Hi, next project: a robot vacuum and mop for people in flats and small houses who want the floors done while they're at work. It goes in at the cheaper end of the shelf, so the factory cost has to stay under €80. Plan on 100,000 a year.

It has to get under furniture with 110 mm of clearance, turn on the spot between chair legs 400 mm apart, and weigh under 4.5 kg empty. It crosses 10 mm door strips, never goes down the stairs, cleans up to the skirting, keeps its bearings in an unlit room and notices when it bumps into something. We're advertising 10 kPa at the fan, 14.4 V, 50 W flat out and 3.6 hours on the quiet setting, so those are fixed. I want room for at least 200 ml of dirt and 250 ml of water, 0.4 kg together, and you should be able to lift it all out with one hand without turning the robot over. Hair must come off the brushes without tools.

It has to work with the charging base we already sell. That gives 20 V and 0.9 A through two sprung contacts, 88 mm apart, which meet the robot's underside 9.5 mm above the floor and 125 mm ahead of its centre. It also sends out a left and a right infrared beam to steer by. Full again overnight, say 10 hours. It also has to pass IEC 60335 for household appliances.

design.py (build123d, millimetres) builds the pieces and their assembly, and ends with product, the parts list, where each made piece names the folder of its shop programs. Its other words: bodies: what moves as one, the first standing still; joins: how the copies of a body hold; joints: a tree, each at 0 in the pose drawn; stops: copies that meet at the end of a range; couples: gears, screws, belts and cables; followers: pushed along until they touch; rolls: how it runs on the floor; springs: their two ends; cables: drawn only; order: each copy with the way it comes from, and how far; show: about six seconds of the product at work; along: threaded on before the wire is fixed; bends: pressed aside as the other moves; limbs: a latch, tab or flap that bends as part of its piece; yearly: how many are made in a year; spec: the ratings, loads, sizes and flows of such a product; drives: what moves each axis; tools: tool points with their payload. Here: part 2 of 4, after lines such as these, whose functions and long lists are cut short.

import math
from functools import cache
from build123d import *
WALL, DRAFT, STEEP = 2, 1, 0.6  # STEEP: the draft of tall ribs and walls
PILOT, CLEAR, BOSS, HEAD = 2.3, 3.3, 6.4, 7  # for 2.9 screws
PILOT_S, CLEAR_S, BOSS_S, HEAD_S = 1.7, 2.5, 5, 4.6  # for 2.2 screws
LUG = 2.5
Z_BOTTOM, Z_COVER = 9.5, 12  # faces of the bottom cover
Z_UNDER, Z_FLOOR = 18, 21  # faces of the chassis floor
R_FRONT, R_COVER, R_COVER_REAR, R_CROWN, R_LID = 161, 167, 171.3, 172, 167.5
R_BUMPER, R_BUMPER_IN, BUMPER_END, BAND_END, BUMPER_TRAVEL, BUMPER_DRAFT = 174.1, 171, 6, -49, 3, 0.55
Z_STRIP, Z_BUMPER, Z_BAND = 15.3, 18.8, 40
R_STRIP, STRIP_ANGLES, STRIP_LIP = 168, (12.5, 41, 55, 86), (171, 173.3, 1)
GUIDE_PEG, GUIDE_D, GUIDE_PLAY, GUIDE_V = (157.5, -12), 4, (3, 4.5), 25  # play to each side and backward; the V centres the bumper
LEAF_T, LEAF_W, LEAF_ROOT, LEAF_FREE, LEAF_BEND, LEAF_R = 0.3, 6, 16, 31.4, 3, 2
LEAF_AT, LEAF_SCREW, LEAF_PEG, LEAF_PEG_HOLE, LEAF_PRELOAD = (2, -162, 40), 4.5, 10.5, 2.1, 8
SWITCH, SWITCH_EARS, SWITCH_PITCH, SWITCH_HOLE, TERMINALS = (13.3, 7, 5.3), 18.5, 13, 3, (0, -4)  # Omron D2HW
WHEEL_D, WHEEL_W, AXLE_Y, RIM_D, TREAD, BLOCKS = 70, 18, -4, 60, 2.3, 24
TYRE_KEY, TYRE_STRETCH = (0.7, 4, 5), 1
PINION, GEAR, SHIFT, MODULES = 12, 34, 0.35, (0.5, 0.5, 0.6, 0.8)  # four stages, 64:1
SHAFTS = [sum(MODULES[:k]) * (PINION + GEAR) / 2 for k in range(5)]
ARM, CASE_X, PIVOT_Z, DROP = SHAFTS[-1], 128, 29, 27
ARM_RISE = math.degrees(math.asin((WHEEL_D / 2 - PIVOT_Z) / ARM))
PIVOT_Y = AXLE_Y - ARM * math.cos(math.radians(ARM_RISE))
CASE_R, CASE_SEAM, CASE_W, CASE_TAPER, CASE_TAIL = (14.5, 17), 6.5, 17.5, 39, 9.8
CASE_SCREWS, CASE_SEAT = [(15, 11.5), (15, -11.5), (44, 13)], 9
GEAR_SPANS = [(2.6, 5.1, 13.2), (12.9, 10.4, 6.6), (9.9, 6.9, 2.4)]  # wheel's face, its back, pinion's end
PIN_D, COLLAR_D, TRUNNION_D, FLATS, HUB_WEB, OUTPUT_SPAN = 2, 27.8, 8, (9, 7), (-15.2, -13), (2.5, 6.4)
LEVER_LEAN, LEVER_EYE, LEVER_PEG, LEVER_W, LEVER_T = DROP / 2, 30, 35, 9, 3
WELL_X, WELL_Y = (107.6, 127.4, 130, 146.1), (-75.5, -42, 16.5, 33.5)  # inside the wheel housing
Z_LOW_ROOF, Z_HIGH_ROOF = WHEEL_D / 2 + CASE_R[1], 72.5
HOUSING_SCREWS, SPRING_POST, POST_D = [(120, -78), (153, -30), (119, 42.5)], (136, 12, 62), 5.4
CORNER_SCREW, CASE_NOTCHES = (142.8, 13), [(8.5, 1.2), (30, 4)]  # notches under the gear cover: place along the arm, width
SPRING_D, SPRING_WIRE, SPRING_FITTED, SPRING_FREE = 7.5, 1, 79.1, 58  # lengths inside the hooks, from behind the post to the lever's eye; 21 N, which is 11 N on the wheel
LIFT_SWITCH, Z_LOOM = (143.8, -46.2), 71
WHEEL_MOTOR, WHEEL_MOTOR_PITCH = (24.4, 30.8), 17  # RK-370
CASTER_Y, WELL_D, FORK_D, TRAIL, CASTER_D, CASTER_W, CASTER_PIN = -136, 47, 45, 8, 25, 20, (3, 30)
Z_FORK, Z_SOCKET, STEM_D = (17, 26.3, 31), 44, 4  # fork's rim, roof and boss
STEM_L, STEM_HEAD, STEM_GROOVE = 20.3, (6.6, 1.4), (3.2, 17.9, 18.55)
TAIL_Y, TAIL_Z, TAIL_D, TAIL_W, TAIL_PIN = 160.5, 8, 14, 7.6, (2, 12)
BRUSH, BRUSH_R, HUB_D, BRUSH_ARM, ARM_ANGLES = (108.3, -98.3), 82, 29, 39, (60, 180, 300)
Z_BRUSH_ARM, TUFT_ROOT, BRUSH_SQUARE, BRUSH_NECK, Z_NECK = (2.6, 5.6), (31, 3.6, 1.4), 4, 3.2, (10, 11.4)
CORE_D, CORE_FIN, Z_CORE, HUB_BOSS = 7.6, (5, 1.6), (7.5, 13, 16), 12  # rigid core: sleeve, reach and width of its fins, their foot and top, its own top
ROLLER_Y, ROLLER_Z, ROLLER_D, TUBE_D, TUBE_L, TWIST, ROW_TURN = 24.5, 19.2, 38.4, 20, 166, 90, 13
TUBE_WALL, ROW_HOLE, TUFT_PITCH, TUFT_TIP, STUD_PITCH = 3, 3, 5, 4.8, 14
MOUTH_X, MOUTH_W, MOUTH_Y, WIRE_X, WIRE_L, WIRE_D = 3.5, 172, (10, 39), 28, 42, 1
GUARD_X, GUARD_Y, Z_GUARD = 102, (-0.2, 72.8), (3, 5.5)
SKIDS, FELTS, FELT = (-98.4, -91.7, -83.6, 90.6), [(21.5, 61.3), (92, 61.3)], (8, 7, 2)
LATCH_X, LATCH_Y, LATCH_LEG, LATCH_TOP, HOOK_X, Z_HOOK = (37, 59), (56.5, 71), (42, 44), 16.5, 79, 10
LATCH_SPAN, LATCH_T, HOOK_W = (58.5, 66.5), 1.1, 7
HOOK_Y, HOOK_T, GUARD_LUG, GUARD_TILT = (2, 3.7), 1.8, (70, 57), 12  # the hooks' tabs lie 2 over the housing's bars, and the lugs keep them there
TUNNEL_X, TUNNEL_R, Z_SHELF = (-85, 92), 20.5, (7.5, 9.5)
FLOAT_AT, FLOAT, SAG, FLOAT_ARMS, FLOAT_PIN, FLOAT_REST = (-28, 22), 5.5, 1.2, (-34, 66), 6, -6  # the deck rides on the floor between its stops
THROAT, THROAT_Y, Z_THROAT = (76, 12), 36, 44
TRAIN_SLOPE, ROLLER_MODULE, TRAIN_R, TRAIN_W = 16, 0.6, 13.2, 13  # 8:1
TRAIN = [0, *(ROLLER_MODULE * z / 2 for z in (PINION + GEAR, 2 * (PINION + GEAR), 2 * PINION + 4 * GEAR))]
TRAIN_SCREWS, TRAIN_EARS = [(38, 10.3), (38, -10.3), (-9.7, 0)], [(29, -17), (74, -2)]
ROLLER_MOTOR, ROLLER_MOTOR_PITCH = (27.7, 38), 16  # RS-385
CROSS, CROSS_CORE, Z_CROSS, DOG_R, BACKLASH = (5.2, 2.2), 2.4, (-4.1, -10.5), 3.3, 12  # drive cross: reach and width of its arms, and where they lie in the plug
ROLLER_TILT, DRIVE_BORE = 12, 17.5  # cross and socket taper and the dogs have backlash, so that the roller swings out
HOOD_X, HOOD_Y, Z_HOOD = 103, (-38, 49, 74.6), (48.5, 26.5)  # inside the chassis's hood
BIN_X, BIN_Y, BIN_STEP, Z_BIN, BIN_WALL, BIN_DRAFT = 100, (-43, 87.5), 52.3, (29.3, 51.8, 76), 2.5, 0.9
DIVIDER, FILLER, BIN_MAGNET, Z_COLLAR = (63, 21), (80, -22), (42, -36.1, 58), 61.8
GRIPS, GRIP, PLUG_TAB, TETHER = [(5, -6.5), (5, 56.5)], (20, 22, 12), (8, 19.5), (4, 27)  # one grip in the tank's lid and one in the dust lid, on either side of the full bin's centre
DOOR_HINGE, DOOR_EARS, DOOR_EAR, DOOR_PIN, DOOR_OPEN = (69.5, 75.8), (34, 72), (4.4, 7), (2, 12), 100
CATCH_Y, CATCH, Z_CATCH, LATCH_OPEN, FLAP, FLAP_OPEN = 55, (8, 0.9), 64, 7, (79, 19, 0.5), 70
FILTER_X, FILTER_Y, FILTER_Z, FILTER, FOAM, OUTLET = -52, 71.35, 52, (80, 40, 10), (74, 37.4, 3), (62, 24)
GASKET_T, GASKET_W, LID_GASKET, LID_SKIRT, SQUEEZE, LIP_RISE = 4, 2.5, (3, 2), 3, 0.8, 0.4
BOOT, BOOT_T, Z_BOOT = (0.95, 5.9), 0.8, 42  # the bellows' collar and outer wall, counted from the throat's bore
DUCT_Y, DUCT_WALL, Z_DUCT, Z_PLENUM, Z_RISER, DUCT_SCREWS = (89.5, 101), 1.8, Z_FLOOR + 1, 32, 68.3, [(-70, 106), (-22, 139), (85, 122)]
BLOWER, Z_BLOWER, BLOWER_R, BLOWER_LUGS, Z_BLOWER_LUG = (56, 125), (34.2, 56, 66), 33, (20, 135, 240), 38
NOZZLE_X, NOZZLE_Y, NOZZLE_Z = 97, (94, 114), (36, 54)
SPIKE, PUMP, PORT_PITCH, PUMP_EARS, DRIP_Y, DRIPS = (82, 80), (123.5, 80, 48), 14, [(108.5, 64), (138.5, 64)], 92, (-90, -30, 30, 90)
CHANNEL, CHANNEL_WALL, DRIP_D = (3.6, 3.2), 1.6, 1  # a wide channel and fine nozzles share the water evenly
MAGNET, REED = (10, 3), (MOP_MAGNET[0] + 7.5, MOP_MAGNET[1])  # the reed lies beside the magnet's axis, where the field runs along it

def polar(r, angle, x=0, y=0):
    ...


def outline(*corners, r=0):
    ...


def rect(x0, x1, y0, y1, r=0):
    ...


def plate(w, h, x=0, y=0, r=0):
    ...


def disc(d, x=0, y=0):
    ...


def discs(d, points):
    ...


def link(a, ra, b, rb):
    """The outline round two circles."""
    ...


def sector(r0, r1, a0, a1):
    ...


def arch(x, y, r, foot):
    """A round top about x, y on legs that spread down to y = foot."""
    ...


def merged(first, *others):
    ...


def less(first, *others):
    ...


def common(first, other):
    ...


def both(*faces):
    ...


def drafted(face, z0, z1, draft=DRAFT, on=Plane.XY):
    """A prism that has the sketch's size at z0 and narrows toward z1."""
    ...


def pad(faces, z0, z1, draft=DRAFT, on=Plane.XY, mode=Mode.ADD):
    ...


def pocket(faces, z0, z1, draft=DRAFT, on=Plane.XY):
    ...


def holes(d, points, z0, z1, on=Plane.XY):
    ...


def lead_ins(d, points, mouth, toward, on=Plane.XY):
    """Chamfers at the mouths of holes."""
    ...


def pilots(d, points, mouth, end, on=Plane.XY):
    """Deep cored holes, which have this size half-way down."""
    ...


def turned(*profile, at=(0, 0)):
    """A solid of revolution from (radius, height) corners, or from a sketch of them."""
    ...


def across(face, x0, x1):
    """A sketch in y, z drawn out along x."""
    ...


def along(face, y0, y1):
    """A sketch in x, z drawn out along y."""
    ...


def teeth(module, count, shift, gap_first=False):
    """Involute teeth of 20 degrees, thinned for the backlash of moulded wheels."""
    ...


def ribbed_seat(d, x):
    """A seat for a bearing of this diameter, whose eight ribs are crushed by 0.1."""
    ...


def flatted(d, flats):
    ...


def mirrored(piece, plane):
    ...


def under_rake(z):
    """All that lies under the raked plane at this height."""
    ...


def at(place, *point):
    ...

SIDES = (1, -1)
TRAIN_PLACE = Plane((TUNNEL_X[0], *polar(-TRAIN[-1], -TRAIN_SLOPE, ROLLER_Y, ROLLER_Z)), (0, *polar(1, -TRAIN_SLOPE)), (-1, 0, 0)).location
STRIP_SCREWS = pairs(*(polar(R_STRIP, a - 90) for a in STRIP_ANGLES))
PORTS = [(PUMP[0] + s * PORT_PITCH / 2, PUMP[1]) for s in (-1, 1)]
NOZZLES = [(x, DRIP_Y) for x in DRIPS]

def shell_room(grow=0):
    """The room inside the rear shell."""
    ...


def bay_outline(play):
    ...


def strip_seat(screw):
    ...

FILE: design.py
def make_bumper_strip():
    (gx, gy), (aside, back), (inner, outer, drop) = GUIDE_PEG, GUIDE_PLAY, STRIP_LIP
    half = lambda r0, r1: less(common(disc(2 * r1), rect(-200, 200, -200, BUMPER_END)), disc(2 * r0))
    ends = both(outline((165.5, BUMPER_END - 2), (165.5, -18), (168, -25), (170, -25), (170, BUMPER_END - 2)))
    reliefs = both(sector(R_STRIP - 1, R_STRIP + 0.8, -32.5, -20))  # a knock ends on the bumper's ribs, clear of the cliff sensors
    r, v = GUIDE_D / 2 + 0.1, math.radians(GUIDE_V)
    apex, w = r / math.cos(v) - 0.1, aside + r
    window = Pos(gx, gy) * outline((0, apex), (-w, apex - w * math.tan(v)), (-w, -back - r), (w, -back - r), (w, apex - w * math.tan(v)), r=r)
    with BuildPart() as strip:
        pad(merged(less(half(R_STRIP, R_BUMPER - 0.6), *reliefs), *ends, *discs(HEAD_S + 2, STRIP_SCREWS)), Z_STRIP, Z_FLOOR + 2)
        # tongues that lie on the bottom cover's rim; those at the ends run under the chassis, round its pegs
        pad(both(sector(R_FRONT + BUMPER_TRAVEL + 0.5, 170, -83, -80)), Z_STRIP, Z_FLOOR + 2)
        pad(both(rect(gx - w - 2.2, 167, gy - back - r - 3, gy + 6, 1)), Z_UNDER - 0.3, Z_STRIP, 0)
        add(under_rake(Z_BUMPER), mode=Mode.INTERSECT)
        add(under_rake(Z_STRIP), mode=Mode.SUBTRACT)
        add((drafted(half(inner, outer), Z_STRIP - 2, Z_FLOOR, 0) & under_rake(Z_STRIP)) - under_rake(Z_STRIP - drop))
        pocket(both(window), Z_STRIP, Z_UNDER, 0)
        for screw in STRIP_SCREWS:
            holes(HEAD_S, [screw], Z_STRIP, strip_seat(screw))
        holes(CLEAR_S, STRIP_SCREWS, Z_STRIP, Z_FLOOR + 2)
    return strip.part


def make_bumper_spring():
    centre = (LEAF_ROOT, LEAF_T + LEAF_R)
    bend = lambda r: [polar(r, a - 90, *centre) for a in (0, LEAF_BEND / 2, LEAF_BEND)]
    inner, outer = bend(LEAF_R), bend(LEAF_R + LEAF_T)
    tips = [polar(LEAF_FREE, LEAF_BEND, *p[2]) for p in (outer, inner)]
    with BuildPart() as spring:
        with BuildSketch(Plane.XZ):
            with BuildLine():
                Polyline(inner[0], (0, LEAF_T), (0, 0), outer[0])
                ThreePointArc(*outer)
                Polyline(outer[2], *tips, inner[2])
                ThreePointArc(*inner[::-1])
            make_face()
        extrude(amount=LEAF_W / 2, both=True)
        holes(CLEAR_S, [(LEAF_SCREW, 0)], -1, 1)
        holes(LEAF_PEG_HOLE, [(LEAF_PEG, 0)], -1, 1)
    return spring.part


# ================================================================ wheel modules
def case_outline(inset=0):
    return link((0, 0), CASE_R[0] - inset, (ARM, 0), CASE_R[1] - inset)


PIN_SEATS = [(u, 0) for u in SHAFTS[1:4]]


@cache
def make_right_gear_case():
    with BuildPart() as case:
        pad(case_outline(), CASE_SEAM, 0)
        pocket(case_outline(WALL), CASE_SEAM, WALL)
        # motor collar, which is the inner pivot, and the seat of bearing 6800
        pad(less(disc(COLLAR_D), disc(WHEEL_MOTOR[0] + 0.2)), 0, -5, 0.5)
        pad(disc(23, ARM, 0), 0, -5.5)
        pocket(ribbed_seat(19, ARM), 0, -6, 0)
        pocket(disc(19.9, ARM, 0), -5.5, -4.9, 45)
        for (u, _), span in zip(PIN_SEATS, GEAR_SPANS):
            pad(disc(4.4, u, 0), WALL, min(span) - 0.2)
        pad(discs(BOSS_S, CASE_SCREWS), WALL, CASE_SEAM)
        holes(PILOT_S, CASE_SCREWS, 0, CASE_SEAM)
        holes(PIN_D + 0.02, PIN_SEATS, 0.75, CASE_SEAM)
        lead_ins(PILOT_S, CASE_SCREWS, CASE_SEAM, 0)
        holes(16, [(ARM, 0)], 0, WALL)
        holes(6.6, [(0, 0)], 0, WALL)
        holes(3.2, [(0, s * WHEEL_MOTOR_PITCH / 2) for s in SIDES], 0, WALL)
    return case.part


@cache
def make_right_gear_cover():
    def crown(inset):
        """The cover is low at the pivot, and tapers toward the axle."""
        return along(outline((-20, 0), (-20, 11 - inset), (2 + inset / 3, 11 - inset), (7.5 + inset / 3, CASE_W - inset), (CASE_TAPER, CASE_W - inset), (ARM + CASE_R[1] + 1, CASE_TAIL - inset), (ARM + CASE_R[1] + 1, 0)), -20, 20)
    way = 90 + LEVER_LEAN - ARM_RISE
    with BuildPart() as cover:
        add(drafted(case_outline(), CASE_SEAM, CASE_W) & crown(0))
        pad(link(polar(10, way), LEVER_W / 2, polar(LEVER_PEG - 1, way), LEVER_W / 2), CASE_SEAM, CASE_SEAM + LEVER_T, 0)
        add(drafted(case_outline(WALL), CASE_SEAM, CASE_W) & crown(WALL), mode=Mode.SUBTRACT)
        # spring eye, switch peg, outer pivot, seats of pins and output gear
        holes(3, [polar(LEVER_EYE, way)], 0, CASE_W)
        pad(disc(3.5, *polar(LEVER_PEG, way)), CASE_SEAM + LEVER_T, CASE_W - 0.2)
        pad(disc(TRUNNION_D + 3), 10, CASE_W + 0.2)
        pad(disc(TRUNNION_D), CASE_W, CASE_W + 3.2, 0)
        pocket(disc(4.6), CASE_SEAM, CASE_W + 1.2)
        for (u, _), span in zip(PIN_SEATS, GEAR_SPANS):
            pad(disc(5, u, 0), CASE_W - 1, max(span) + 0.2)
        holes(PIN_D + 0.05, PIN_SEATS, CASE_SEAM, CASE_W - 0.72)
        for point, span in zip(PIN_SEATS, GEAR_SPANS):
            lead_ins(PIN_D + 0.05, [point], max(span) + 0.2, CASE_W)
        add([drafted(f, CASE_W, CASE_SEAM + 0.2 * (k == 0)) & crown(1) for k, f in enumerate([disc(12, ARM, 0), *discs(7, CASE_SCREWS)])])
        holes(8.25, [(ARM, 0)], CASE_SEAM, 10.4)
        lead_ins(8.25, [(ARM, 0)], CASE_SEAM + 0.2, CASE_W)
        pocket(discs(HEAD_S + 0.2, CASE_SCREWS), CASE_W + 1, CASE_SEAT)
        holes(CLEAR_S, CASE_SCREWS, CASE_SEAM, CASE_W)
        pocket([plate(w, 1.8, u, -CASE_R[0] - (CASE_R[1] - CASE_R[0]) * u / ARM) for u, w in CASE_NOTCHES], CASE_W + 1, CASE_SEAT + 3)
    return cover.part


@cache
def make_right_wheel_housing():
    def shell(grow):
        x0, x1, x2, x3 = WELL_X
        y0, y1, y2, y3 = WELL_Y
        chamfer, top = 19 + grow / 2, Z_HIGH_ROOF + grow
        side = outline((y1 - 5, 0), (y1 - 5, top - chamfer - 5), (y1 + chamfer - grow, top), (y3 - chamfer + grow, top), (y3 + 5, top - chamfer - 5), (y3 + 5, 0))
        hood = drafted(rect(x0 - grow, x2 + grow, y1 - grow, y3 + grow, 1 + grow), Z_FLOOR, top, STEEP) & across(side, 100, 140)
        return hood + drafted(rect(x1 - grow, x3 + grow, y0 - grow, y2 + grow, 1 + grow), Z_FLOOR, Z_LOW_ROOF + grow, STEEP)
    roof = Z_LOW_ROOF + WALL
    lever_x = CASE_X + CASE_SEAM + LEVER_T / 2
    lean = math.radians(DROP - LEVER_LEAN)
    stop_y = PIVOT_Y + (roof - PIVOT_Z) * math.tan(lean) + LEVER_W / 2 / math.cos(lean)
    anchors = [(125.5, -75), (147.5, -30), (119, 35)]
    with BuildPart() as housing:
        add(shell(WALL))
        pad([link(p, 3.5, q, 3.5) for p, q in zip(HOUSING_SCREWS, anchors)] + [rect(WELL_X[0] - 1.9, 133, WELL_Y[3] + 1, 39, 1)], Z_FLOOR, Z_FLOOR + LUG, 0)
        add(shell(0), mode=Mode.SUBTRACT)
        holes(CLEAR, HOUSING_SCREWS, Z_FLOOR, Z_FLOOR + LUG)
        add([across(arch(PIVOT_Y, PIVOT_Z, COLLAR_D / 2 + 0.15, Z_FLOOR - 1), 122, 130),
             across(arch(PIVOT_Y, PIVOT_Z, TRUNNION_D / 2 + 0.15, Z_FLOOR - 1), 144, 150)], mode=Mode.SUBTRACT)
        pocket(merged(rect(lever_x - 2.2, lever_x + 2.2, -73, stop_y), rect(lever_x, 145.6, -73, -63)), Z_LOW_ROOF, roof, 0)
        pad(disc(POST_D, *SPRING_POST[:2]), roof, SPRING_POST[2])
        pad([rect(WELL_X[2] + 0.5, WELL_X[3] + 1.2, SPRING_POST[1] - 0.9, SPRING_POST[1] + 0.9), plate(1.8, 6, SPRING_POST[0], SPRING_POST[1] + 2.6)], roof, roof + 3)
        pilots(PILOT, [SPRING_POST[:2]], SPRING_POST[2], Z_LOW_ROOF + 0.8)
        # boss in the rear corner, for a screw from below
        (x, y), r = CORNER_SCREW, BOSS / 2
        pad(merged(disc(BOSS, x, y), rect(x, WELL_X[3] + 1, y - r, WELL_Y[2] + 1), rect(x - r, WELL_X[3] + 1, y, WELL_Y[2] + 1)), Z_LOW_ROOF, Z_FLOOR, STEEP)
        pocket(disc(4.4, x, y), roof + 3, Z_FLOOR + 9, STEEP)
        pilots(PILOT, [CORNER_SCREW], Z_FLOOR, Z_FLOOR + 9)
        # socket and back of the lift switch, and ribs that keep the looms off lever and spring
        x, y = LIFT_SWITCH[0], LIFT_SWITCH[1] + SWITCH[1] / 2
        pad(less(plate(SWITCH[2] + 2.4, SWITCH[1] + 2.6, x, y), plate(SWITCH[2] + 0.15, SWITCH[1] + 0.1, x, y)), roof, roof + 2.8, 0)
        pad([plate(2, 2.2, x + s * 2.6, y + SWITCH[1] / 2 + 1.2) for s in SIDES], roof, roof + 11, STEEP)
        pad([rect(WELL_X[2] + 0.5, WELL_X[3] + 1.2, WELL_Y[2] - 0.4, WELL_Y[2] + 1.4), rect(140.4, WELL_X[3] + 1.2, -23, -21.2)], roof, Z_LOOM - 1.8, STEEP)
    return housing.part


def make_left_gear_case():
    return mirrored(make_right_gear_case(), Plane.XZ)


def make_left_gear_cover():
    return mirrored(make_right_gear_cover(), Plane.XZ)


def make_left_wheel_housing():
    return mirrored(make_right_wheel_housing(), Plane.YZ)


def pinion(module, z0, z1, shaft):
    with BuildPart() as gear:
        pad(teeth(module, PINION, SHIFT), z0, z1, 0)
        holes(shaft - 0.06, [(0, 0)], z0, z1)  # on the shaft's straight knurl, which stands 0.1 proud and is drawn plain
        lead_ins(shaft - 0.06, [(0, 0)], z0, z1)
    return gear.part


def step_gear(wheel_module, pinion_module, span):
    face, back, end = span
    with BuildPart() as gear:
        pad(teeth(wheel_module, GEAR, -SHIFT, True), face, back, 0)
        pad(teeth(pinion_module, PINION, SHIFT), back, end, 0)
        for mouth in (face, end):
            pocket(disc(PIN_D + 0.25), mouth, (face + end) / 2, STEEP)
    return gear.part


def make_wheel_pinion():
    return pinion(MODULES[0], 2.2, 6.2, 2)


def make_first_gear():
    return step_gear(*MODULES[0:2], GEAR_SPANS[0])


def make_second_gear():
    return step_gear(*MODULES[1:3], GEAR_SPANS[1])


def make_third_gear():
    return step_gear(*MODULES[2:4], GEAR_SPANS[2])


def make_output_gear():
    with BuildPart() as gear:
        pad(teeth(MODULES[3], GEAR, -SHIFT, True), *OUTPUT_SPAN, 0)
        add(turned((0, -5), (4.8, -5), (5.01, -4.2), (5.01, 0), (6.2, 0), (6.3, 3), (4, 3), (4, 9.6), (3.6, 10), (0, 10)))  # journal for bearing 6800
        pad(flatted(*FLATS), -5, -12.8, STEEP)
        pocket(less(disc(20), disc(13)), OUTPUT_SPAN[0], OUTPUT_SPAN[0] + 1.5, 3)
        pocket(disc(5), 10, -3)
        pilots(PILOT, [(0, 0)], -12.8, -3)
    return gear.part


def tyre_keys():
    return [Rot(0, 0, 30 * k) * rect(RIM_D / 2 - 1, RIM_D / 2 + TYRE_KEY[0], -TYRE_KEY[1] / 2, TYRE_KEY[1] / 2) for k in range(12)]


def make_wheel_hub():
    z0, z1 = -WHEEL_W - 0.5, -0.5
    mid, r, web = (z0 + z1) / 2, RIM_D / 2, HUB_WEB
    with BuildPart() as hub:
        add(turned((CLEAR / 2, web[0]), (r - 2.2, web[0]), (r - 2.1, z0), (r - 0.12, z0), (r, mid), (r - 0.12, z1), (r - 2, z1), (r - 2.2, web[1]), (CLEAR / 2, web[1])))
        # socket, labyrinth and spokes
        pad(disc(12.8), web[1], -5)
        pocket(flatted(FLATS[0] + 0.15, FLATS[1] + 0.15), -5, web[1], STEEP)
        pad(less(disc(28), disc(24.4)), web[1], -2.5)
        pad([Rot(0, 0, 60 * k) * rect(13.2, r - 1, -0.8, 0.8) for k in range(6)], web[1], mid)
        pad([Rot(0, 0, 60 * k) * rect(6, r - 1, -0.8, 0.8) for k in range(6)], web[0], z0 + 0.8)
        for s in SIDES:
            pad(tyre_keys(), mid, mid + s * TYRE_KEY[2] / 2)
    return hub.part


def make_tyre():
    r, pitch = WHEEL_D / 2, 360 / BLOCKS
    def tread(turn):
        edges = []
        for k in range(BLOCKS):
            a = turn + k * pitch
            top, foot = [polar(r, a + t * pitch) for t in (-0.27, 0, 0.27)], [polar(r - TREAD, a + t * pitch) for t in (-0.33, 0.33, 0.5, 0.67)]
            edges += [Edge.make_line(foot[0], top[0]), Edge.make_three_point_arc(*top), Edge.make_line(top[2], foot[1]), Edge.make_three_point_arc(*foot[1:])]
        return Face(Wire(edges))
    mid = -WHEEL_W / 2 - 0.5
    with BuildPart() as tyre:
        pad(tread(-ARM_RISE), mid, mid + WHEEL_W / 2, 0)
        pad(tread(pitch / 2 - ARM_RISE), mid, mid - WHEEL_W / 2, 0)
        holes(RIM_D - TYRE_STRETCH, [(0, 0)], mid - WHEEL_W, mid + WHEEL_W)
        pocket(tyre_keys(), mid - TYRE_KEY[2] / 2, mid + TYRE_KEY[2] / 2, 0)
    return tyre.part


def make_wheel_spring():
    with BuildPart() as spring:
        pad(less(disc(SPRING_D), disc(SPRING_D - 2 * SPRING_WIRE)), 0, SPRING_FITTED, 0)
    return spring.part


# ================================================================ caster, tail roller, side brushes
def pin_clip(y, z, d, z0):
    """A slot from below whose neck is narrower than the pin."""
    neck = d / 2 - 0.2
    return merged(disc(d + 0.04, y, z), outline((y - neck, z), (y - neck, z - d / 2), (y - d / 2 - 0.2, z0 - 0.1), (y + d / 2 + 0.2, z0 - 0.1), (y + neck, z - d / 2), (y + neck, z)))


def make_caster_fork():
    r, (rim, roof, top) = FORK_D / 2, Z_FORK
    nest = lambda grow: common(disc(2 * (r - 1.5 + grow)), rect(-CASTER_W / 2 - 0.5 - grow, CASTER_W / 2 + 0.5 + grow, TRAIL - CASTER_D / 2 - 1 - grow, 30, 2 + grow))
    cheeks = lambda inset: common(link((-4, TRAIL), 14.2 - inset, (4, TRAIL), 14.2 - inset), disc(FORK_D - 0.6 - 2 * inset))
    with BuildPart() as fork:
        add(turned((0, 10), (13, 10), (r - 0.1, rim - 1.5), (r, rim), (0, rim)))
        pad(cheeks(0), rim - 1, 8.8, 8)
        pad(nest(1.35), rim - 1, 8.8, 2)
        add([across(outline((-6, 9.2), (-13, 9.2), (-20, 13.4), (-20, rim - 1), (-6, rim - 1)), x - 0.6, x + 0.6) for x in (-9, 0, 9)])  # ramp ribs
        add([turned((0, 12), (12.4, 12), (r - WALL, rim), (0, rim)), drafted(cheeks(WALL), rim, 11, 8)], mode=Mode.SUBTRACT)
        pad(both(rect(10, 17, TRAIL - 3, TRAIL + 3)), 10.8, rim - 1.4)
        pad(common(nest(1.5), disc(FORK_D - 1)), 10.8, roof + WALL, STEEP)
        pocket(nest(0), 8, roof, 0.7)
        pad(disc(9), roof + WALL, top)
        holes(STEM_D - 0.08, [(0, 0)], roof, top)
        add(across(pin_clip(TRAIL, CASTER_D / 2, CASTER_PIN[0], 8.8), -CASTER_PIN[1] / 2 - 0.2, CASTER_PIN[1] / 2 + 0.2), mode=Mode.SUBTRACT)
    return fork.part


def barrel(d, w, end_d, bore, core):
    with BuildPart() as wheel:
        with BuildSketch(Plane.XZ):
            with BuildLine():
                ThreePointArc((end_d / 2, -w / 2), (d / 2, 0), (end_d / 2, w / 2))
                Polyline((end_d / 2, w / 2), (bore / 2, w / 2), (bore / 2, -w / 2), (end_d / 2, -w / 2))
            make_face()
        revolve(axis=Axis.Z)
        for s in SIDES:
            pocket(less(disc(core), disc(bore + 3)), s * w / 2, s)
            pocket(disc(bore + w * math.tan(math.radians(STEEP)) + 0.02), s * w / 2, 0, STEEP)
    return wheel.part


def make_caster_wheel():
    return barrel(CASTER_D, CASTER_W, 20, CASTER_PIN[0] + 0.2, 17.6)


def make_tail_roller():
    return barrel(TAIL_D, TAIL_W, 11.6, TAIL_PIN[0] + 0.2, 9)


def make_caster_stem():
    r, head, high, (groove, z0, z1) = STEM_D / 2, STEM_HEAD[0] / 2, STEM_HEAD[1], STEM_GROOVE
    with BuildPart() as stem:  # groove for E-clip DIN 6799 3.2
        add(turned((0, -high), (head - 0.3, -high), (head, 0.3 - high), (head, 0), (r, 0), (r, z0), (groove / 2, z0), (groove / 2, z1), (r, z1), (r, STEM_L - 0.4), (r - 0.4, STEM_L), (0, STEM_L)))
    return stem.part


def make_brush_core():
    (reach, wide), (foot, fin_top, top) = CORE_FIN, Z_CORE
    with BuildPart() as core:
        pad(disc(CORE_D), Z_NECK[1], top, STEEP)
        fins = [Rot(0, 0, 90 * k) * rect(CORE_D / 2 - 0.9, reach, -wide / 2, wide / 2) for k in range(4)]
        for end in (foot, fin_top):
            pad(fins, Z_NECK[1], end, STEEP)
        pocket(plate(BRUSH_SQUARE + 0.15, BRUSH_SQUARE + 0.15), top, Z_NECK[1], 0.5)
        pocket(plate(BRUSH_SQUARE + 0.7, BRUSH_SQUARE + 0.7), top, top - 0.4, 45)
    return core.part


def make_brush_hub():
    r, (z0, z1), (start, wide, thick) = HUB_D / 2, Z_BRUSH_ARM, TUFT_ROOT
    mid, core = (z0 + z1) / 2, make_brush_core()
    bowl = outline((0, 3.4), (r - 3.5, 3.8), (r - 3, 5.2), (r, 6), (r - 0.1, 11), (r - 1.8, 11), (r - 2, 7.6), (r - 4.5, 7), (r - 5, 5.8), (0, 5.8))
    arm = merged(rect(4, BRUSH_ARM - 1, -2.5, 2.5), rect(BRUSH_ARM - 2, BRUSH_ARM, -2.9, 2.9), outline((4, -3.6), (12, -2.4), (12, 2.4), (4, 3.6)))
    with BuildPart() as hub:
        add(turned(bowl))
        pad([Rot(0, 0, a) * arm for a in ARM_ANGLES], z1, z0, 3)
        pad(disc(HUB_BOSS), 5.8, Z_CORE[1] + 1.5)
        add(core, mode=Mode.SUBTRACT)
        for side, top, foot in ((CORE_D - 2.4, Z_CORE[2], Z_NECK[1]), (BRUSH_NECK + 0.1, Z_CORE[2], 8), (BRUSH_SQUARE - 0.1, Z_NECK[0] + 0.1, 8)):
            pocket(plate(side, side), top, foot, 0)  # the core takes the torque; under it a bead snaps into the shaft's neck
        pocket([Rot(0, 0, a) * rect(start, BRUSH_ARM + 1, -wide / 2, wide / 2) for a in ARM_ANGLES], mid - thick / 2, mid + thick / 2, 0)
    return hub.part


def make_tuft():  # as the floor bends it; free, its tip hangs 3 lower
    start, wide, thick = TUFT_ROOT
    mid, split, strands, fan = sum(Z_BRUSH_ARM) / 2, 56, 5, 10
    side = outline((start, mid - thick / 2), (BRUSH_ARM + 3, mid - thick / 2), (BRUSH_R, 0), (BRUSH_R, thick), (BRUSH_ARM + 3, mid + thick / 2), (start, mid + thick / 2))
    tips = [p for k in range(strands) for y in [fan * ((k + 0.5) / strands - 0.5)] for p in ((BRUSH_R - 0.3 - k % 2, y - 0.75), (BRUSH_R - 0.3 - k % 2, y + 0.75), (split, (y + 1) * 0.55))][:-1]
    with BuildPart() as tuft:
        add(drafted(outline((start, wide / 2), (start, -wide / 2), (BRUSH_ARM + 2, -wide / 2), *tips, (BRUSH_ARM + 2, wide / 2)), 0, 10, 0) & along(side, -fan, fan))
    return tuft.part


# ================================================================ roller module
def throat_outline(grow):
    return plate(THROAT[0] + 2 * grow, THROAT[1] + 2 * grow, 0, THROAT_Y, 2 + grow)


def tunnel_room(grow=0):
    """The room between the end walls of the roller's tunnel."""
    return drafted(rect(TUNNEL_X[0] + 1.8 - grow, TUNNEL_X[1] - WALL, -10, 60), Z_GUARD[1] - 1, 50, STEEP)


def hook_notches():
    """Notches in the tunnel's front wall, behind and above the bars."""
    side = outline((0, 0), (6, 0), (6, Z_HOOK + 4), (1, Z_HOOK + 4), (1, Z_HOOK - 0.1), (HOOK_Y[0] - 0.15, Z_HOOK - 0.1), (HOOK_Y[0] - 0.15, Z_SHELF[0]), (0, Z_SHELF[0]))
    return [across(side, x - HOOK_W, x + HOOK_W) & drafted(plate(HOOK_W + 0.7, 20, x), 0, Z_HOOK + 5, STEEP) for x in (HOOK_X, -HOOK_X)]


def make_roller_housing():
    (x0, x1), z0, (py, pz) = TUNNEL_X, Z_GUARD[1], FLOAT_AT
    tunnel = common(arch(ROLLER_Y, ROLLER_Z, TUNNEL_R + WALL, 0), rect(-50, 100, z0, 60))
    ears = [at(TRAIN_PLACE, *p)[1:] for p in TRAIN_EARS]
    arm = merged(disc(10, py, pz), outline((py, pz - 5), (-9, Z_COVER + 1), (-0.2, Z_COVER + 1), (1.2, Z_SHELF[0]), (3.5, Z_SHELF[0]), (3.5, pz), (6, 30), (py, pz + 5)))
    turn = math.radians(FLOAT)
    stop_z = pz + (Z_HOOD[0] - pz - (ROLLER_Y + 1 - py) * math.sin(turn)) / math.cos(turn)
    with BuildPart() as housing:
        add(across(tunnel, x0, x1) & drafted(rect(x0 - 5, x1, -10, 60), z0, 50))
        pad(rect(x0, x1 - 0.1, 1.2, 4), z0, Z_SHELF[0], 0)
        pad(both(rect(HOOK_X - HOOK_W / 2 - 2, HOOK_X + HOOK_W / 2 + 2, GUARD_Y[0], 3.5)), Z_SHELF[0], Z_HOOK - 0.1, 0)  # bars for the guard's hooks
        pad(rect(x0, 99, ROLLER_Y + TUNNEL_R + 1, 70), *Z_SHELF, 0)
        pad(throat_outline(1.5), 29, Z_THROAT)
        pad(both(plate(8, 2, 70, ROLLER_Y)), 40.5, stop_z)
        add([across(arch(y, z, 2.6, foot), x0, x0 + 9) for (y, z), foot in zip(ears, (34, Z_SHELF[1] - 0.5))])
        pad(rect(x0, x0 + 8.9, ROLLER_Y + TUNNEL_R + 1, ears[1][0]), Z_SHELF[1], ears[1][1] + 2, 0)
        # pocket of the bearing cap, pivot arms
        add(across(common(arch(ROLLER_Y, ROLLER_Z, 9, z0), rect(0, 50, z0, 50)), x1 - 1, 100) & drafted(rect(80, 100, 0, 50), z0, 50))
        for x, s in zip(FLOAT_ARMS, SIDES):
            web = plate(2.8, 100, x, 0)
            add(across(arm, x - 2, x + 2) & (drafted(web, pz, 40) + drafted(web, pz, 0)))
            add(across(disc(FLOAT_PIN, py, pz), x, x + s * 5.5))
        add(across(arch(ROLLER_Y, ROLLER_Z, TUNNEL_R, 0), x0, x1) & tunnel_room(), mode=Mode.SUBTRACT)
        add(across(arch(ROLLER_Y, ROLLER_Z, 7, 0), 80, 100) & drafted(rect(x1 - 0.3, 98.2, 0, 50), z0 - 1, 50), mode=Mode.SUBTRACT)
        add(across(arch(ROLLER_Y, ROLLER_Z, 2.2, 0), x1 - 3, x1 + 1), mode=Mode.SUBTRACT)
        pocket(throat_outline(0), 24, Z_THROAT, STEEP)
        pocket(both(rect(LATCH_X[0] - 1.8, LATCH_LEG[1] + 0.15, LATCH_Y[0] + 1, 68.2)), *Z_SHELF, 0)
        pocket(both(plate(2.6, 6.3, *GUARD_LUG)), *Z_SHELF, 0)
        add(hook_notches(), mode=Mode.SUBTRACT)
        holes(DRIVE_BORE, [(ROLLER_Y, ROLLER_Z)], x0, x0 + 3, Plane.YZ)
        pilots(PILOT_S, ears, x0, x0 + 8.2, Plane.YZ)
    return housing.part


def train_outline(inset=0):
    return link((0, 0), TRAIN_R - inset, (TRAIN[-1], 0), TRAIN_R - inset)


ROLLER_SPAN, IDLER_SPAN = (3, 6.5, 11.5), (7.3, 11.2)


def make_roller_gear_case():
    pins, axle = [(u, 0) for u in TRAIN[1:3]], [(TRAIN[-1], 0)]
    with BuildPart() as case:
        pad(train_outline(), 0, TRAIN_W, STEEP)
        pad([link(TRAIN_EARS[0], 3, (TRAIN_EARS[0][0], -8), 6), link(TRAIN_EARS[1], 3, axle[0], 10)], 0, WALL, 0)
        pocket(train_outline(1.5), TRAIN_W, WALL, STEEP)
        pad(discs(4.8, TRAIN_SCREWS), WALL, TRAIN_W, STEEP)
        pad(discs(25, axle), WALL, 6.6)  # seat of bearing 6801, which the housing shuts
        pad(disc(5, *pins[0]), WALL, ROLLER_SPAN[0] - 0.2)
        pad(disc(5, *pins[1]), WALL, IDLER_SPAN[0] - 0.2)
        pocket(ribbed_seat(21.04, TRAIN[-1]), 0, 5, STEEP)
        pocket(discs(21.9, axle), 0, 0.6, 45)
        holes(18.5, axle, 0, TRAIN_W)
        holes(10.2, [(0, 0)], 0, WALL)
        holes(2.7, [(0, s * ROLLER_MOTOR_PITCH / 2) for s in SIDES], 0, WALL)
        holes(PIN_D + 0.02, pins, 1, TRAIN_W)
        pilots(PILOT_S, TRAIN_SCREWS, TRAIN_W, WALL)
        holes(CLEAR_S, TRAIN_EARS, 0, WALL)
    return case.part


def make_roller_gear_cover():
    pins, axle = [(u, 0) for u in TRAIN[1:3]], [(TRAIN[-1], 0)]
    with BuildPart() as cover:
        pad(train_outline(0.15), TRAIN_W, TRAIN_W + WALL)
        pad(disc(5, *pins[0]), TRAIN_W, ROLLER_SPAN[2] + 0.2)
        pad([disc(5, *pins[1]), disc(8.5, *axle[0])], TRAIN_W, IDLER_SPAN[1] + 0.2)
        pad(discs(5, pins), TRAIN_W + WALL, TRAIN_W + WALL + 1)
        holes(PIN_D + 0.05, pins, 0, TRAIN_W + WALL + 0.1)
        holes(5.2, axle, 0, TRAIN_W + 1)
        for point, d, span in zip(pins + axle, (PIN_D + 0.05, PIN_D + 0.05, 5.2), (ROLLER_SPAN, IDLER_SPAN, IDLER_SPAN)):
            lead_ins(d, [point], span[-1] + 0.2, TRAIN_W)
        holes(CLEAR_S, TRAIN_SCREWS, 0, TRAIN_W + WALL)
    return cover.part


def make_roller_pinion():
    return pinion(ROLLER_MODULE, 2.8, 7.3, 2.3)


def make_roller_step_gear():
    return step_gear(ROLLER_MODULE, ROLLER_MODULE, ROLLER_SPAN)


def make_roller_idler():
    with BuildPart() as gear:
        pad(teeth(ROLLER_MODULE, GEAR, -SHIFT, True), *IDLER_SPAN, 0)
        pocket(less(disc(15), disc(6)), IDLER_SPAN[1], IDLER_SPAN[0] + 2.2, 3)
        holes(PIN_D + 0.2, [(0, 0)], *IDLER_SPAN)
    return gear.part

def make_roller_drive_gear():
    (z0, z1), (reach, wide), tip = IDLER_SPAN, CROSS, Z_CROSS[1]
    waist = sum(Z_CROSS) / 2
    crown = turned((0, 0), (reach + 0.05, 0), (reach, waist), (reach - (waist - tip) * math.tan(math.radians(ROLLER_TILT)), tip), (0, tip))
    with BuildPart() as gear:
        pad(teeth(ROLLER_MODULE, GEAR, SHIFT), z0, z1, 0)
        add(turned((0, -1.5), (5.8, -1.5), (5.99, 1), (6.03, 5), (7, 5), (7.1, z0 + 1), (2.5, z0 + 1), (2.5, TRAIN_W + 0.6), (0, TRAIN_W + 0.6)))  # journal for bearing 6801
        add(drafted(merged(disc(2 * CROSS_CORE), plate(3 * reach, wide + 0.2), plate(wide + 0.2, 3 * reach)), -1.5, tip) & crown)
        pocket(less(disc(16), disc(5.2)), z1, z0 + 2.2, 3)
        pocket(less(disc(9.6), disc(5.4)), z0 + 2.2, 1.5)
        pocket(disc(2.8), TRAIN_W + 0.6, 1.5)
    return gear.part


def row_place(z):
    """A place on a row that winds from the roller's middle to both ends; its z points outward."""
    return Rot(0, 0, TWIST * (abs(z) / (TUBE_L / 2 - 1) - 0.5)) * Plane((TUBE_D / 2, 0, z), (0, 1, 0), (1, 0, 0)).location


BLADES = [Rot(0, 0, ROW_TURN + a) for a in (0, 180)]
STUDS = [row_place(STUD_PITCH * (k + 0.5)) for k in range(-5, 5)]
TUFTS = [Rot(0, 0, ROW_TURN + a) * row_place(z) for a in (90, 270) for k in range(-16, 16) if abs(abs(z := TUFT_PITCH * (k + 0.5)) - WIRE_X) > 1]  # none under the guard wires
ROW_HOLES = TUFTS + [blade * stud for blade in BLADES for stud in STUDS]


def make_roller_tube():
    with BuildPart() as tube:
        pad(less(disc(TUBE_D), disc(TUBE_D - 2 * TUBE_WALL)), -TUBE_L / 2, TUBE_L / 2, 0)
        add([place * drafted(disc(ROW_HOLE), 1, -TUBE_WALL - 1, 0) for place in ROW_HOLES], mode=Mode.SUBTRACT)  # for the tufts and the blades' studs
    return tube.part


def roller_plug(flange):
    pad(disc(21), 0, flange)
    pad(disc(TUBE_D - 2 * TUBE_WALL - 0.06), 0, -8.4, 0.5)
    pad(disc(TUBE_D - 2 * TUBE_WALL - 0.25), -8.4, -9, 30)


def make_drive_plug():
    (reach, wide), flange, deep = CROSS, 1.4, Z_CROSS[0] - Z_CROSS[1]
    waist, floor, seat_r = flange - deep / 2, flange - deep - 0.3, reach + 0.15
    dog = less(sector(DOG_R, 6.4, BACKLASH, 90 - BACKLASH), *(Rot(0, 0, a) * plate(20, wide) for a in (BACKLASH, 90 - BACKLASH)))
    socket = turned((0, flange), (seat_r + deep / 2 * math.tan(math.radians(ROLLER_TILT)), flange), (seat_r, waist), (seat_r - 0.05, floor - 0.9), (1, floor), (0, floor))
    dogs = [drafted(Rot(0, 0, 90 * k) * dog, floor - 1.2, flange, STEEP) for k in range(4)]
    with BuildPart() as plug:
        roller_plug(flange)
        add(socket - dogs, mode=Mode.SUBTRACT)
        pocket(disc(2 * DOG_R + 2), flange, flange - 1, 45)
        pocket(disc(10.4), -9, floor - 2.4)
    return plug.part


def make_idle_plug():
    with BuildPart() as plug:
        roller_plug(2.4)
        pocket(less(disc(10.8), disc(7.4)), -9, -0.2)
        holes(2.95, [(0, 0)], 0, -7)  # for the grooved half of the pin
        pocket(disc(6.4), 2.4, 0, 8)
    return plug.part


def make_bearing_cap():
    with BuildPart() as cap:
        pad(common(arch(0, 0, 6.8, -20), rect(-10, 10, Z_GUARD[1] - ROLLER_Z + 0.05, 10)), 0, 5.6)
        holes(6.96, [(0, 0)], 0, 3)  # seat of bearing 683
        lead_ins(6.96, [(0, 0)], 0, 3)
        holes(5, [(0, 0)], 0, 4)
        pocket(plate(10, 6, 0, -8.8, 1), 0, 3.4)
    return cap.part


def chevron(section):
    """A row that winds from the roller's middle to both ends."""
    half = Solid.extrude_linear_with_rotation(section, (0, 0, 0), (0, 0, TUBE_L / 2 - 1), TWIST)
    return Rot(0, 0, -TWIST / 2) * (half + half.mirror(Plane.XY))


def row_foot(t, spread):
    return sector(TUBE_D / 2 + 0.02, TUBE_D / 2 + t, -spread, spread)


def make_blade():
    r, barb = ROW_HOLE / 2, -TUBE_WALL - 0.2
    stud = turned((0, 0.6), (r, 0.6), (r, barb), (r + 0.4, barb), (r + 0.4, barb - 0.4), (r - 0.5, barb - 2), (0, barb - 2))
    with BuildPart() as blade:
        add(chevron(merged(row_foot(1.2, 16), outline((TUBE_D / 2 + 0.5, -0.9), (ROLLER_D / 2 - 0.1, -0.5), (ROLLER_D / 2 - 0.1, 0.5), (TUBE_D / 2 + 0.5, 0.9)))))
        add([turned((13.2, z - 1.5), (25, z - 1.5), (25, z + 1.5), (13.2, z + 1.5)) for z in (WIRE_X, -WIRE_X)], mode=Mode.SUBTRACT)  # slits for the guard wires
        add([place * stud for place in STUDS])  # they button the blade into the tube
    return blade.part


def make_roller_tuft():  # a bundle of filaments, folded over its staple
    r, tip = (ROW_HOLE + 0.08) / 2, (ROLLER_D - TUBE_D) / 2 - 0.3
    with BuildPart() as tuft:
        add(turned((0, 0.1 - TUBE_WALL), (r, 0.1 - TUBE_WALL), (r, 0.2), (TUFT_TIP / 2, tip), (0, tip)))
        pocket([plate(2 * TUFT_TIP, 0.4), plate(0.4, 2 * TUFT_TIP)], tip, 1.5, 1)
    return tuft.part


def make_guard():
    (y0, y1), (z0, z1) = GUARD_Y, Z_GUARD
    side = outline((y0, z1), (y0, z0 + 1.2), (y0 + 3, z0), (67, z0), (y1, 6), (y1, Z_SHELF[0]), (y1 - 1.8, Z_SHELF[0]), (66.5, z1))
    (a, b), top = LATCH_LEG, LATCH_TOP
    latch = outline((LATCH_X[0] - LATCH_T - 0.1, z1), (LATCH_X[0], z1), (LATCH_X[0] + 0.1, top - LATCH_T), (a - 0.1, top - LATCH_T), (a + 0.05, z0), (b - 0.12, z0), (b, Z_SHELF[1] + 0.05), (b + 0.8, Z_SHELF[1] + 0.05),
                    (b + 0.8, Z_SHELF[1] + 0.8), (b - 0.5, top), (LATCH_X[0] - LATCH_T + 0.1, top))
    (h0, h1), tab = HOOK_Y, Z_HOOK + HOOK_T
    hook = outline((h0 - 0.05, z1), (h1, z1), (h1 - 0.1, tab), (y0, tab), (y0, Z_HOOK + 0.5), (y0 + 0.6, Z_HOOK), (h0, Z_HOOK))
    with BuildPart() as guard:
        add(across(side, -GUARD_X, GUARD_X) & drafted(plate(2 * GUARD_X, 200), z0, Z_SHELF[1]))
        pad(both(rect(GUARD_X - 1.7, GUARD_X - 0.15, y0 + 0.1, y1 - 1)), z1, 8)
        pad([link((x, 11), 0.8, (x, 53), 0.8) for x in SKIDS], z0, z0 - 1, 15)
        pad([plate(2, 14, k * GUARD_LUG[0], GUARD_LUG[1]) for k in (-1, 0, 1)], z1, Z_SHELF[0])
        pad(both(plate(1.9, 6, *GUARD_LUG)), Z_SHELF[0], Z_SHELF[1] + 0.5)
        pocket([rect(MOUTH_X - MOUTH_W / 2, MOUTH_X + MOUTH_W / 2, *MOUTH_Y), *both(rect(*LATCH_X, *LATCH_Y), rect(HOOK_X - HOOK_W / 2, HOOK_X + HOOK_W / 2, y0 - 1, h0 - 0.05))], z0 - 1, Z_SHELF[0], 0)
        pocket(both(outline((29.5, 61.3), (32.5, 58.8), (32.5, 63.8)), rect(33.5, 34.6, 58.8, 63.8)), z0, z0 + 0.6, 0)
        pocket([plate(1.1, WIRE_L + 0.4, MOUTH_X + s * WIRE_X, ROLLER_Y) for s in SIDES], z1, z1 - 1.05, 0)
        add([along(f, *LATCH_Y) & drafted(rect(-80, 80, *LATCH_SPAN), z0, top) for f in both(latch)])
        add([across(hook, x - HOOK_W, x + HOOK_W) & drafted(plate(HOOK_W, 20, x), z1, top + 1) for x in (HOOK_X, -HOOK_X)])
    return guard.part


LIP = [(0, 0), (0, -2.4), (0.8, -2.4), (5, -1), (5, 0)]


def make_guard_lip():
    with BuildPart() as lip:
        add(across(outline(*LIP), -MOUTH_W / 2, MOUTH_W / 2))
    return lip.part


def make_guard_wire():
    with BuildPart() as wire:
        pad(disc(WIRE_D), -WIRE_L / 2, WIRE_L / 2, 0)
    return wire.part


def make_felt_pad():
    with BuildPart() as felt:
        pad(plate(*FELT[:2], r=0.6), 0, FELT[2], 0)
    return felt.part


def make_bellows():
    """A boot with one rolling fold: its collar is stretched over the throat, and its wall is buttoned into the hood."""
    (collar, wall), t, fold = BOOT, BOOT_T, Z_BOOT
    under, roof, top = Z_HOOD[0], Z_HOOD[0] + WALL, Z_BIN[1] + LIP_RISE  # the bin's weight bends the lip down, and suction presses it up
    section = outline((0.2, Z_THROAT), (collar, Z_THROAT), (collar, fold + 0.5), (collar + 0.5, fold), (wall - 1, fold), (wall, fold + 1),
                      (wall, under - 1.2), (wall + 0.5, under - 0.4), (wall + 0.5, under), (wall, under), (wall, roof), (wall + 1.3, roof),
                      (wall + 3.2, top - 0.7), (wall + 3.2, top), (wall + 2.7, top), (wall + 1, roof + t), (wall - t, roof + t),
                      (wall - t, fold + t + 0.5), (wall - t - 0.5, fold + t), (collar + t + 0.5, fold + t), (collar + t, fold + t + 0.5), (collar + t, Z_THROAT + t), (0.2, Z_THROAT + t))
    x, y = (side / 2 - 2 for side in THROAT)
    section = Pos(2, 0) * section
    corner = Solid.revolve(Plane.XZ * section, 90, Axis.Z)
    with BuildPart() as bellows:
        for k, (u, v) in enumerate(((x, y), (y, x)) * 2):
            side = Pos(0, THROAT_Y) * Rot(0, 0, 90 * k)
            add([side * Pos(u, 0) * along(section, -v, v), side * Pos(u, v) * corner])
    return bellows.part


# ================================================================ bin, air and water
def bin_rooms(grow=0):
    """Plans of the tank and of the dust room."""
    inside, (x, y), half = bay_outline(grow - BIN_WALL), DIVIDER, BIN_WALL / 2 - grow
    dust = rect(BIN_WALL - BIN_X - grow, x - half, y + half, BIN_Y[1] - BIN_WALL + grow, 6 - BIN_WALL + grow)
    return less(inside, rect(-200, x + half, y - half, 200, 4.75 + half)), dust


FLAP_Y = THROAT_Y + THROAT[1] / 2 + 1.4 - FLAP[1]


def make_bin():
    deep, shallow, top = Z_BIN
    step = lambda grow: drafted(rect(-120, 120, -60, BIN_STEP + grow), shallow + grow, 0, -DRAFT)
    with BuildPart() as box:
        add(drafted(bay_outline(0), top, deep) - step(0))
        add([drafted(room, top, deep + BIN_WALL, BIN_DRAFT) - step(BIN_WALL) for room in bin_rooms()], mode=Mode.SUBTRACT)
        pad([throat_outline(1.6), plate(FLAP[0] - 2, 1.8, 0, FLAP_Y + 1)], shallow + 1, Z_COLLAR)  # seats of the inlet flap
        pocket(throat_outline(0), shallow, Z_COLLAR)
        x, y, z = BIN_MAGNET
        pad(common(disc(MAGNET[0] + 4.4, x, y), rect(0, BIN_X, BIN_Y[0] + 1.5, 0)), shallow + 1, z + MAGNET[1] + WALL)
        pocket(disc(MAGNET[0] + 0.3, x, y), shallow, z + MAGNET[1], STEEP)
        pad(plate(2 * CATCH[1] + 0.4, CATCH[0], -BIN_X, CATCH_Y), top, Z_CATCH)  # catch of the dust lid
        front, half, lip, back = FILTER_Y - FOAM[2] - 0.1, FILTER[0] / 2 + 0.15, FOAM[0] / 2 + 0.15, BIN_Y[1] - 1.8
        guide = outline((lip - 4, front), (lip - 4, front - 1.9), (lip + 1.9, front - 1.9), (lip + 1.9, FILTER_Y - 1.9), (half + 1.9, FILTER_Y - 1.9), (half + 1.9, back),
                        (half, back), (half, FILTER_Y), (lip, FILTER_Y), (lip, front))
        guides = [Pos(FILTER_X, 0) * f for f in both(guide)]
        pad(guides, deep + 1, top - 12, STEEP)
        pocket(plate(*OUTLET, FILTER_X, FILTER_Z, 3), -BIN_Y[1], -BIN_Y[1] + 3.5, 0, Plane.XZ)
        holes(8, [SPIKE], deep, deep + BIN_WALL)
        # lead-ins for the gaskets of lid and duct
        pocket(bin_rooms(0.4)[1], top, top - 1, 30)
        add(across(outline((BIN_Y[1] - 2.2, deep), (BIN_Y[1], deep), (BIN_Y[1], deep + 4)), FILTER_X - 38, FILTER_X + 38), mode=Mode.SUBTRACT)
    return box.part


def bin_lid(k, play, skirt):
    top = Z_BIN[2]
    pad(bin_rooms(BIN_WALL / 2 - 0.1)[k], top, top + WALL)
    pad(less(bin_rooms(-play)[k], bin_rooms(-play - skirt)[k]), top, top - LID_SKIRT)
    # finger pocket; by the pair of them the bin is lifted
    pad(plate(*GRIP[:2], *GRIPS[k], 6), top, top + WALL - GRIP[2])
    pocket(plate(GRIP[0] - 3.4, GRIP[1] - 3.4, *GRIPS[k], 4.3), top + WALL, top + WALL - GRIP[2] + 1.7)


def make_tank_lid():
    top, (hx, hz), (d, wide), (fx, fy) = Z_BIN[2] + WALL, DOOR_HINGE, DOOR_EAR, FILLER
    lean = math.radians(DOOR_OPEN)
    stop = d / 2 * (1 - math.cos(lean)) / math.sin(lean)  # the open dust lid leans on this edge
    scoop, stud = (fx - PLUG_TAB[1] - 3, fy), (fx, fy + TETHER[1])
    with BuildPart() as lid:
        bin_lid(0, 0.1, 1.8)
        # sealed wells of the dust lid's ears, with clips for their pins
        pad([f for y in DOOR_EARS for f in (rect(hx - 5, hx + stop + 1.7, y - wide / 2 - 1.9, y + wide / 2 + 1.9), plate(5.4, DOOR_PIN[1] + 3.4, hx, y))], Z_BIN[2], hz - d / 2 - 2)
        pocket([rect(hx - 3.4, hx + stop, y - wide / 2 - 0.25, y + wide / 2 + 0.25) for y in DOOR_EARS], top, hz - d / 2 - 0.4)
        pocket([rect(DIVIDER[0] - 1, hx - 3, y - wide / 2 - 0.25, y + wide / 2 + 0.25) for y in DOOR_EARS], top, top - 1.1, 0)
        clip = Pos(hx, hz) * Rot(0, 0, 180) * pin_clip(0, 0, DOOR_PIN[0], hz - top)
        add([along(clip, y - DOOR_PIN[1] / 2 - 0.15, y + DOOR_PIN[1] / 2 + 0.15) for y in DOOR_EARS], mode=Mode.SUBTRACT)
        # filler: its well, a finger scoop under the plug's tab, and the groove and hole of its tether
        pad([disc(26, *FILLER), plate(TETHER[0] + 4.6, TETHER[1], fx, fy + TETHER[1] / 2 + 5, 3)], Z_BIN[2], top - 4)
        pad(plate(23.4, 21.4, *scoop, 6), Z_BIN[2], top - 9)
        pad(disc(6.4, *stud), top - 4, top - 6.6)
        pocket([disc(22, *FILLER), plate(10, PLUG_TAB[0] + 1, fx - 10, fy), link(FILLER, TETHER[0] / 2 + 0.6, stud, TETHER[0] / 2 + 0.6)], top, top - 2)
        pocket(plate(20, 18, *scoop, 4.3), top, top - 7.3)
        holes(14, [FILLER], top - 4, top)
        holes(3, [stud], top - 5, top)
    return lid.part


LATCH_FACE = -BIN_X - CATCH[1] - 0.4


def barb_window():
    return rect(LATCH_FACE, LATCH_FACE + 1.8, CATCH_Y - CATCH[0] / 2, CATCH_Y + CATCH[0] / 2)


def make_dust_lid():
    top, (hx, hz), (d, wide), x = Z_BIN[2] + WALL, DOOR_HINGE, DOOR_EAR, LATCH_FACE
    ear = merged(disc(d, hx, hz), rect(DIVIDER[0] - 1, hx, top - 1, top))
    arm = outline((x - 1.4, Z_BIN[2]), (x + 0.15, Z_BIN[2]), (x, Z_CATCH - 0.1), (x - 0.6, Z_CATCH - 3), (x - 2.4, Z_CATCH - 5), (x - 3.2, Z_CATCH - 5), (x - 3.2, Z_CATCH - 4.2), (x - 1.55, Z_CATCH - 2))
    barb = outline((x - 0.8, Z_CATCH - 0.1), (x + 1.2, Z_CATCH - 0.1), (x + 1.2, Z_CATCH - 0.6), (x - 0.8, Z_CATCH - 3))
    with BuildPart() as lid:
        bin_lid(1, LID_GASKET[0] - SQUEEZE, 1.2)
        filter_top, lean = Z_BIN[0] + BIN_WALL + FILTER[1], FILTER[1] * math.tan(math.radians(BIN_DRAFT))
        pad(plate(FOAM[0], 1.6, FILTER_X, FILTER_Y + FILTER[2] / 2), Z_BIN[2], filter_top + 0.25)
        pad(plate(FILTER[0] - 32, 1.6, FILTER_X, FILTER_Y + lean - 0.8), Z_BIN[2], filter_top - 2.5)  # it holds the filter's top against its gasket
        # hinge ears, and the latch, whose lip a finger pulls outward
        add([along(ear, y - wide / 2, y + wide / 2) & (drafted(plate(200, wide, 0, y), hz, top + 1) + drafted(plate(200, wide, 0, y), hz, hz - d)) for y in DOOR_EARS])
        add([along(disc(DOOR_PIN[0] + 0.25, hx, hz), y - wide, y + wide) for y in DOOR_EARS], mode=Mode.SUBTRACT)
        pad(rect(x - 1.4, 3 - BIN_X, CATCH_Y - 7, CATCH_Y + 7), Z_BIN[2], top)
        add([along(face, 0, 100) & drafted(plate(20, w, x, CATCH_Y), Z_BIN[2], Z_CATCH - 6) for face, w in ((arm, 14), (barb, CATCH[0]))])
        pocket(barb_window(), Z_CATCH - 0.1, top, -STEEP)
    return lid.part


def make_inlet_flap():
    with BuildPart() as flap:
        pad(plate(*FLAP[:2], 0, FLAP[1] / 2, 2), 0, FLAP[2], 0)
    return flap.part


def make_lid_gasket():
    with BuildPart() as gasket:
        pad(less(bin_rooms(SQUEEZE)[1], bin_rooms(SQUEEZE - LID_GASKET[0])[1]), 0, LID_GASKET[1], 0)
    return gasket.part


def make_filter_gasket():
    with BuildPart() as gasket:
        pad(less(plate(*FILTER[:2], r=1), plate(FILTER[0] - 2 * GASKET_W, FILTER[1] - 2 * GASKET_W, r=2)), 0, GASKET_T, 0)
    return gasket.part


def make_filler_plug():
    with BuildPart() as plug:
        add(turned((0, 0), (9.5, 0), (9.5, 1.6), (0, 1.6)) + turned((5, 0), (7.3, 0), (7.3, -2), (7.6, -2.4), (6.7, -4), (5, -4)))
        pad(rect(-PLUG_TAB[1], 0, -PLUG_TAB[0] / 2, PLUG_TAB[0] / 2, 3), 0, 1.6, 0)  # tab, by which it is peeled out
        pad(link((0, 0), TETHER[0] / 2, (0, TETHER[1]), TETHER[0] / 2), 0, 1, 0)
        pad(disc(3.3, 0, TETHER[1]), 0, -2.8, 0)
        holes(0.8, [(0, 0)], 0, 2)  # vent
    return plug.part


def duct_plan(inset):
    (y0, y1), half = DUCT_Y, OUTLET[0] / 2 + 5
    return merged(link((-22, 112), 22 - inset, BLOWER, 24 - inset), rect(FILTER_X - half + 0.2 + inset, -22, y0 + 0.3 + inset, y1 - 0.2 - inset), outline((-60, y1 - 1 - inset), (-22, y1 - 1 - inset), (-22, 130 - inset)))


def make_fan_duct():
    (y0, y1), half = DUCT_Y, OUTLET[0] / 2 + 5
    def shell(inset):
        riser = drafted(rect(FILTER_X - half + inset, FILTER_X + half - inset, y0 - 2, y1 - inset), Z_DUCT, Z_RISER - inset, STEEP) & drafted(rect(-120, 0, y0 + inset, 120), Z_DUCT, Z_RISER)
        return drafted(duct_plan(inset), Z_DUCT, Z_PLENUM - inset) + riser
    with BuildPart() as duct:
        add(shell(0))
        pad([link(p, 3.5, q, 3.5) for p, q in zip(DUCT_SCREWS, [(-70, 98), (-21, 131), (77, 123)])], Z_DUCT, Z_DUCT + LUG, 0)
        pad(discs(6, DUCT_SCREWS), Z_DUCT, Z_FLOOR)  # feet, which set the squeeze of the floor gasket
        add(shell(DUCT_WALL), mode=Mode.SUBTRACT)
        holes(CLEAR, DUCT_SCREWS, Z_FLOOR, Z_DUCT + LUG)
        holes(30, [BLOWER], Z_PLENUM - 3, Z_PLENUM)
        pocket(plate(*OUTLET, FILTER_X, FILTER_Z, 3), -y0, -y0 - 4, 0, Plane.XZ)
    return duct.part


def make_duct_gasket():
    with BuildPart() as gasket:
        pad(less(plate(OUTLET[0] + 2 * GASKET_W, OUTLET[1] + 2 * GASKET_W, r=3 + GASKET_W), plate(*OUTLET, r=3)), 0, GASKET_T, 0)
    return gasket.part


def make_floor_gasket():
    with BuildPart() as gasket:
        pad(duct_plan(-0.8), 0, 1.5, 0)
    return gasket.part


def make_blower_gasket():
    with BuildPart() as gasket:
        pad(less(disc(42), disc(31)), 0, 3, 0)
    return gasket.part


def exhaust_section(grow, flare=0):
    return rect(NOZZLE_Y[0] - grow - flare / 4, NOZZLE_Y[1] + grow + flare, NOZZLE_Z[0] - grow - flare * 0.7, NOZZLE_Z[1] + grow + flare * 0.7, 2 + grow)


def make_exhaust_duct():
    rows = [(NOZZLE_X - 6, 0), (NOZZLE_X + 1, 0), (NOZZLE_X + 12, 4), (150, 4)]
    skin = lambda grow: Solid.make_loft([Plane.YZ.offset(x) * exhaust_section(grow, flare).outer_wire() for x, flare in rows], ruled=True)
    with BuildPart() as duct:
        add((skin(1.8) - skin(-0.3)) & shell_room())
    return duct.part


def make_exhaust_foam_filter():
    with BuildPart() as foam:
        pad(exhaust_section(0.2, 4), 0, 8, 0)
    return foam.part


def make_manifold():
    feed = lambda r: link(SPIKE, r, PORTS[0], r)
    (x, y), half, bed = PORTS[1], CHANNEL[0] / 2, Z_UNDER - CHANNEL[1]
    drip = lambda r: outline((x - r, y - r), (x + r, y - r), (x + r, DRIP_Y + r), (DRIPS[0] - r, DRIP_Y + r), (DRIPS[0] - r, DRIP_Y - r), (x - r, DRIP_Y - r), r=r - 0.3)
    with BuildPart() as manifold:
        pad([feed(half + CHANNEL_WALL), drip(half + CHANNEL_WALL)], Z_UNDER, bed - CHANNEL_WALL)
        pad([plate(1.8, DRIP_Y - SPIKE[1], x, (DRIP_Y + SPIKE[1]) / 2) for x in (90, 110)], Z_UNDER, Z_UNDER - 2)
        pad(discs(4.5, NOZZLES), bed - 1, Z_BOTTOM - 1)
        pocket([feed(half), drip(half)], Z_UNDER, bed)
        pilots(DRIP_D + 0.07, NOZZLES, Z_BOTTOM - 1, bed)
    return manifold.part


# ================================================================ mop
def mop_outline(r, x, y):
    return common(disc(2 * r), rect(-x, x, y, 200))
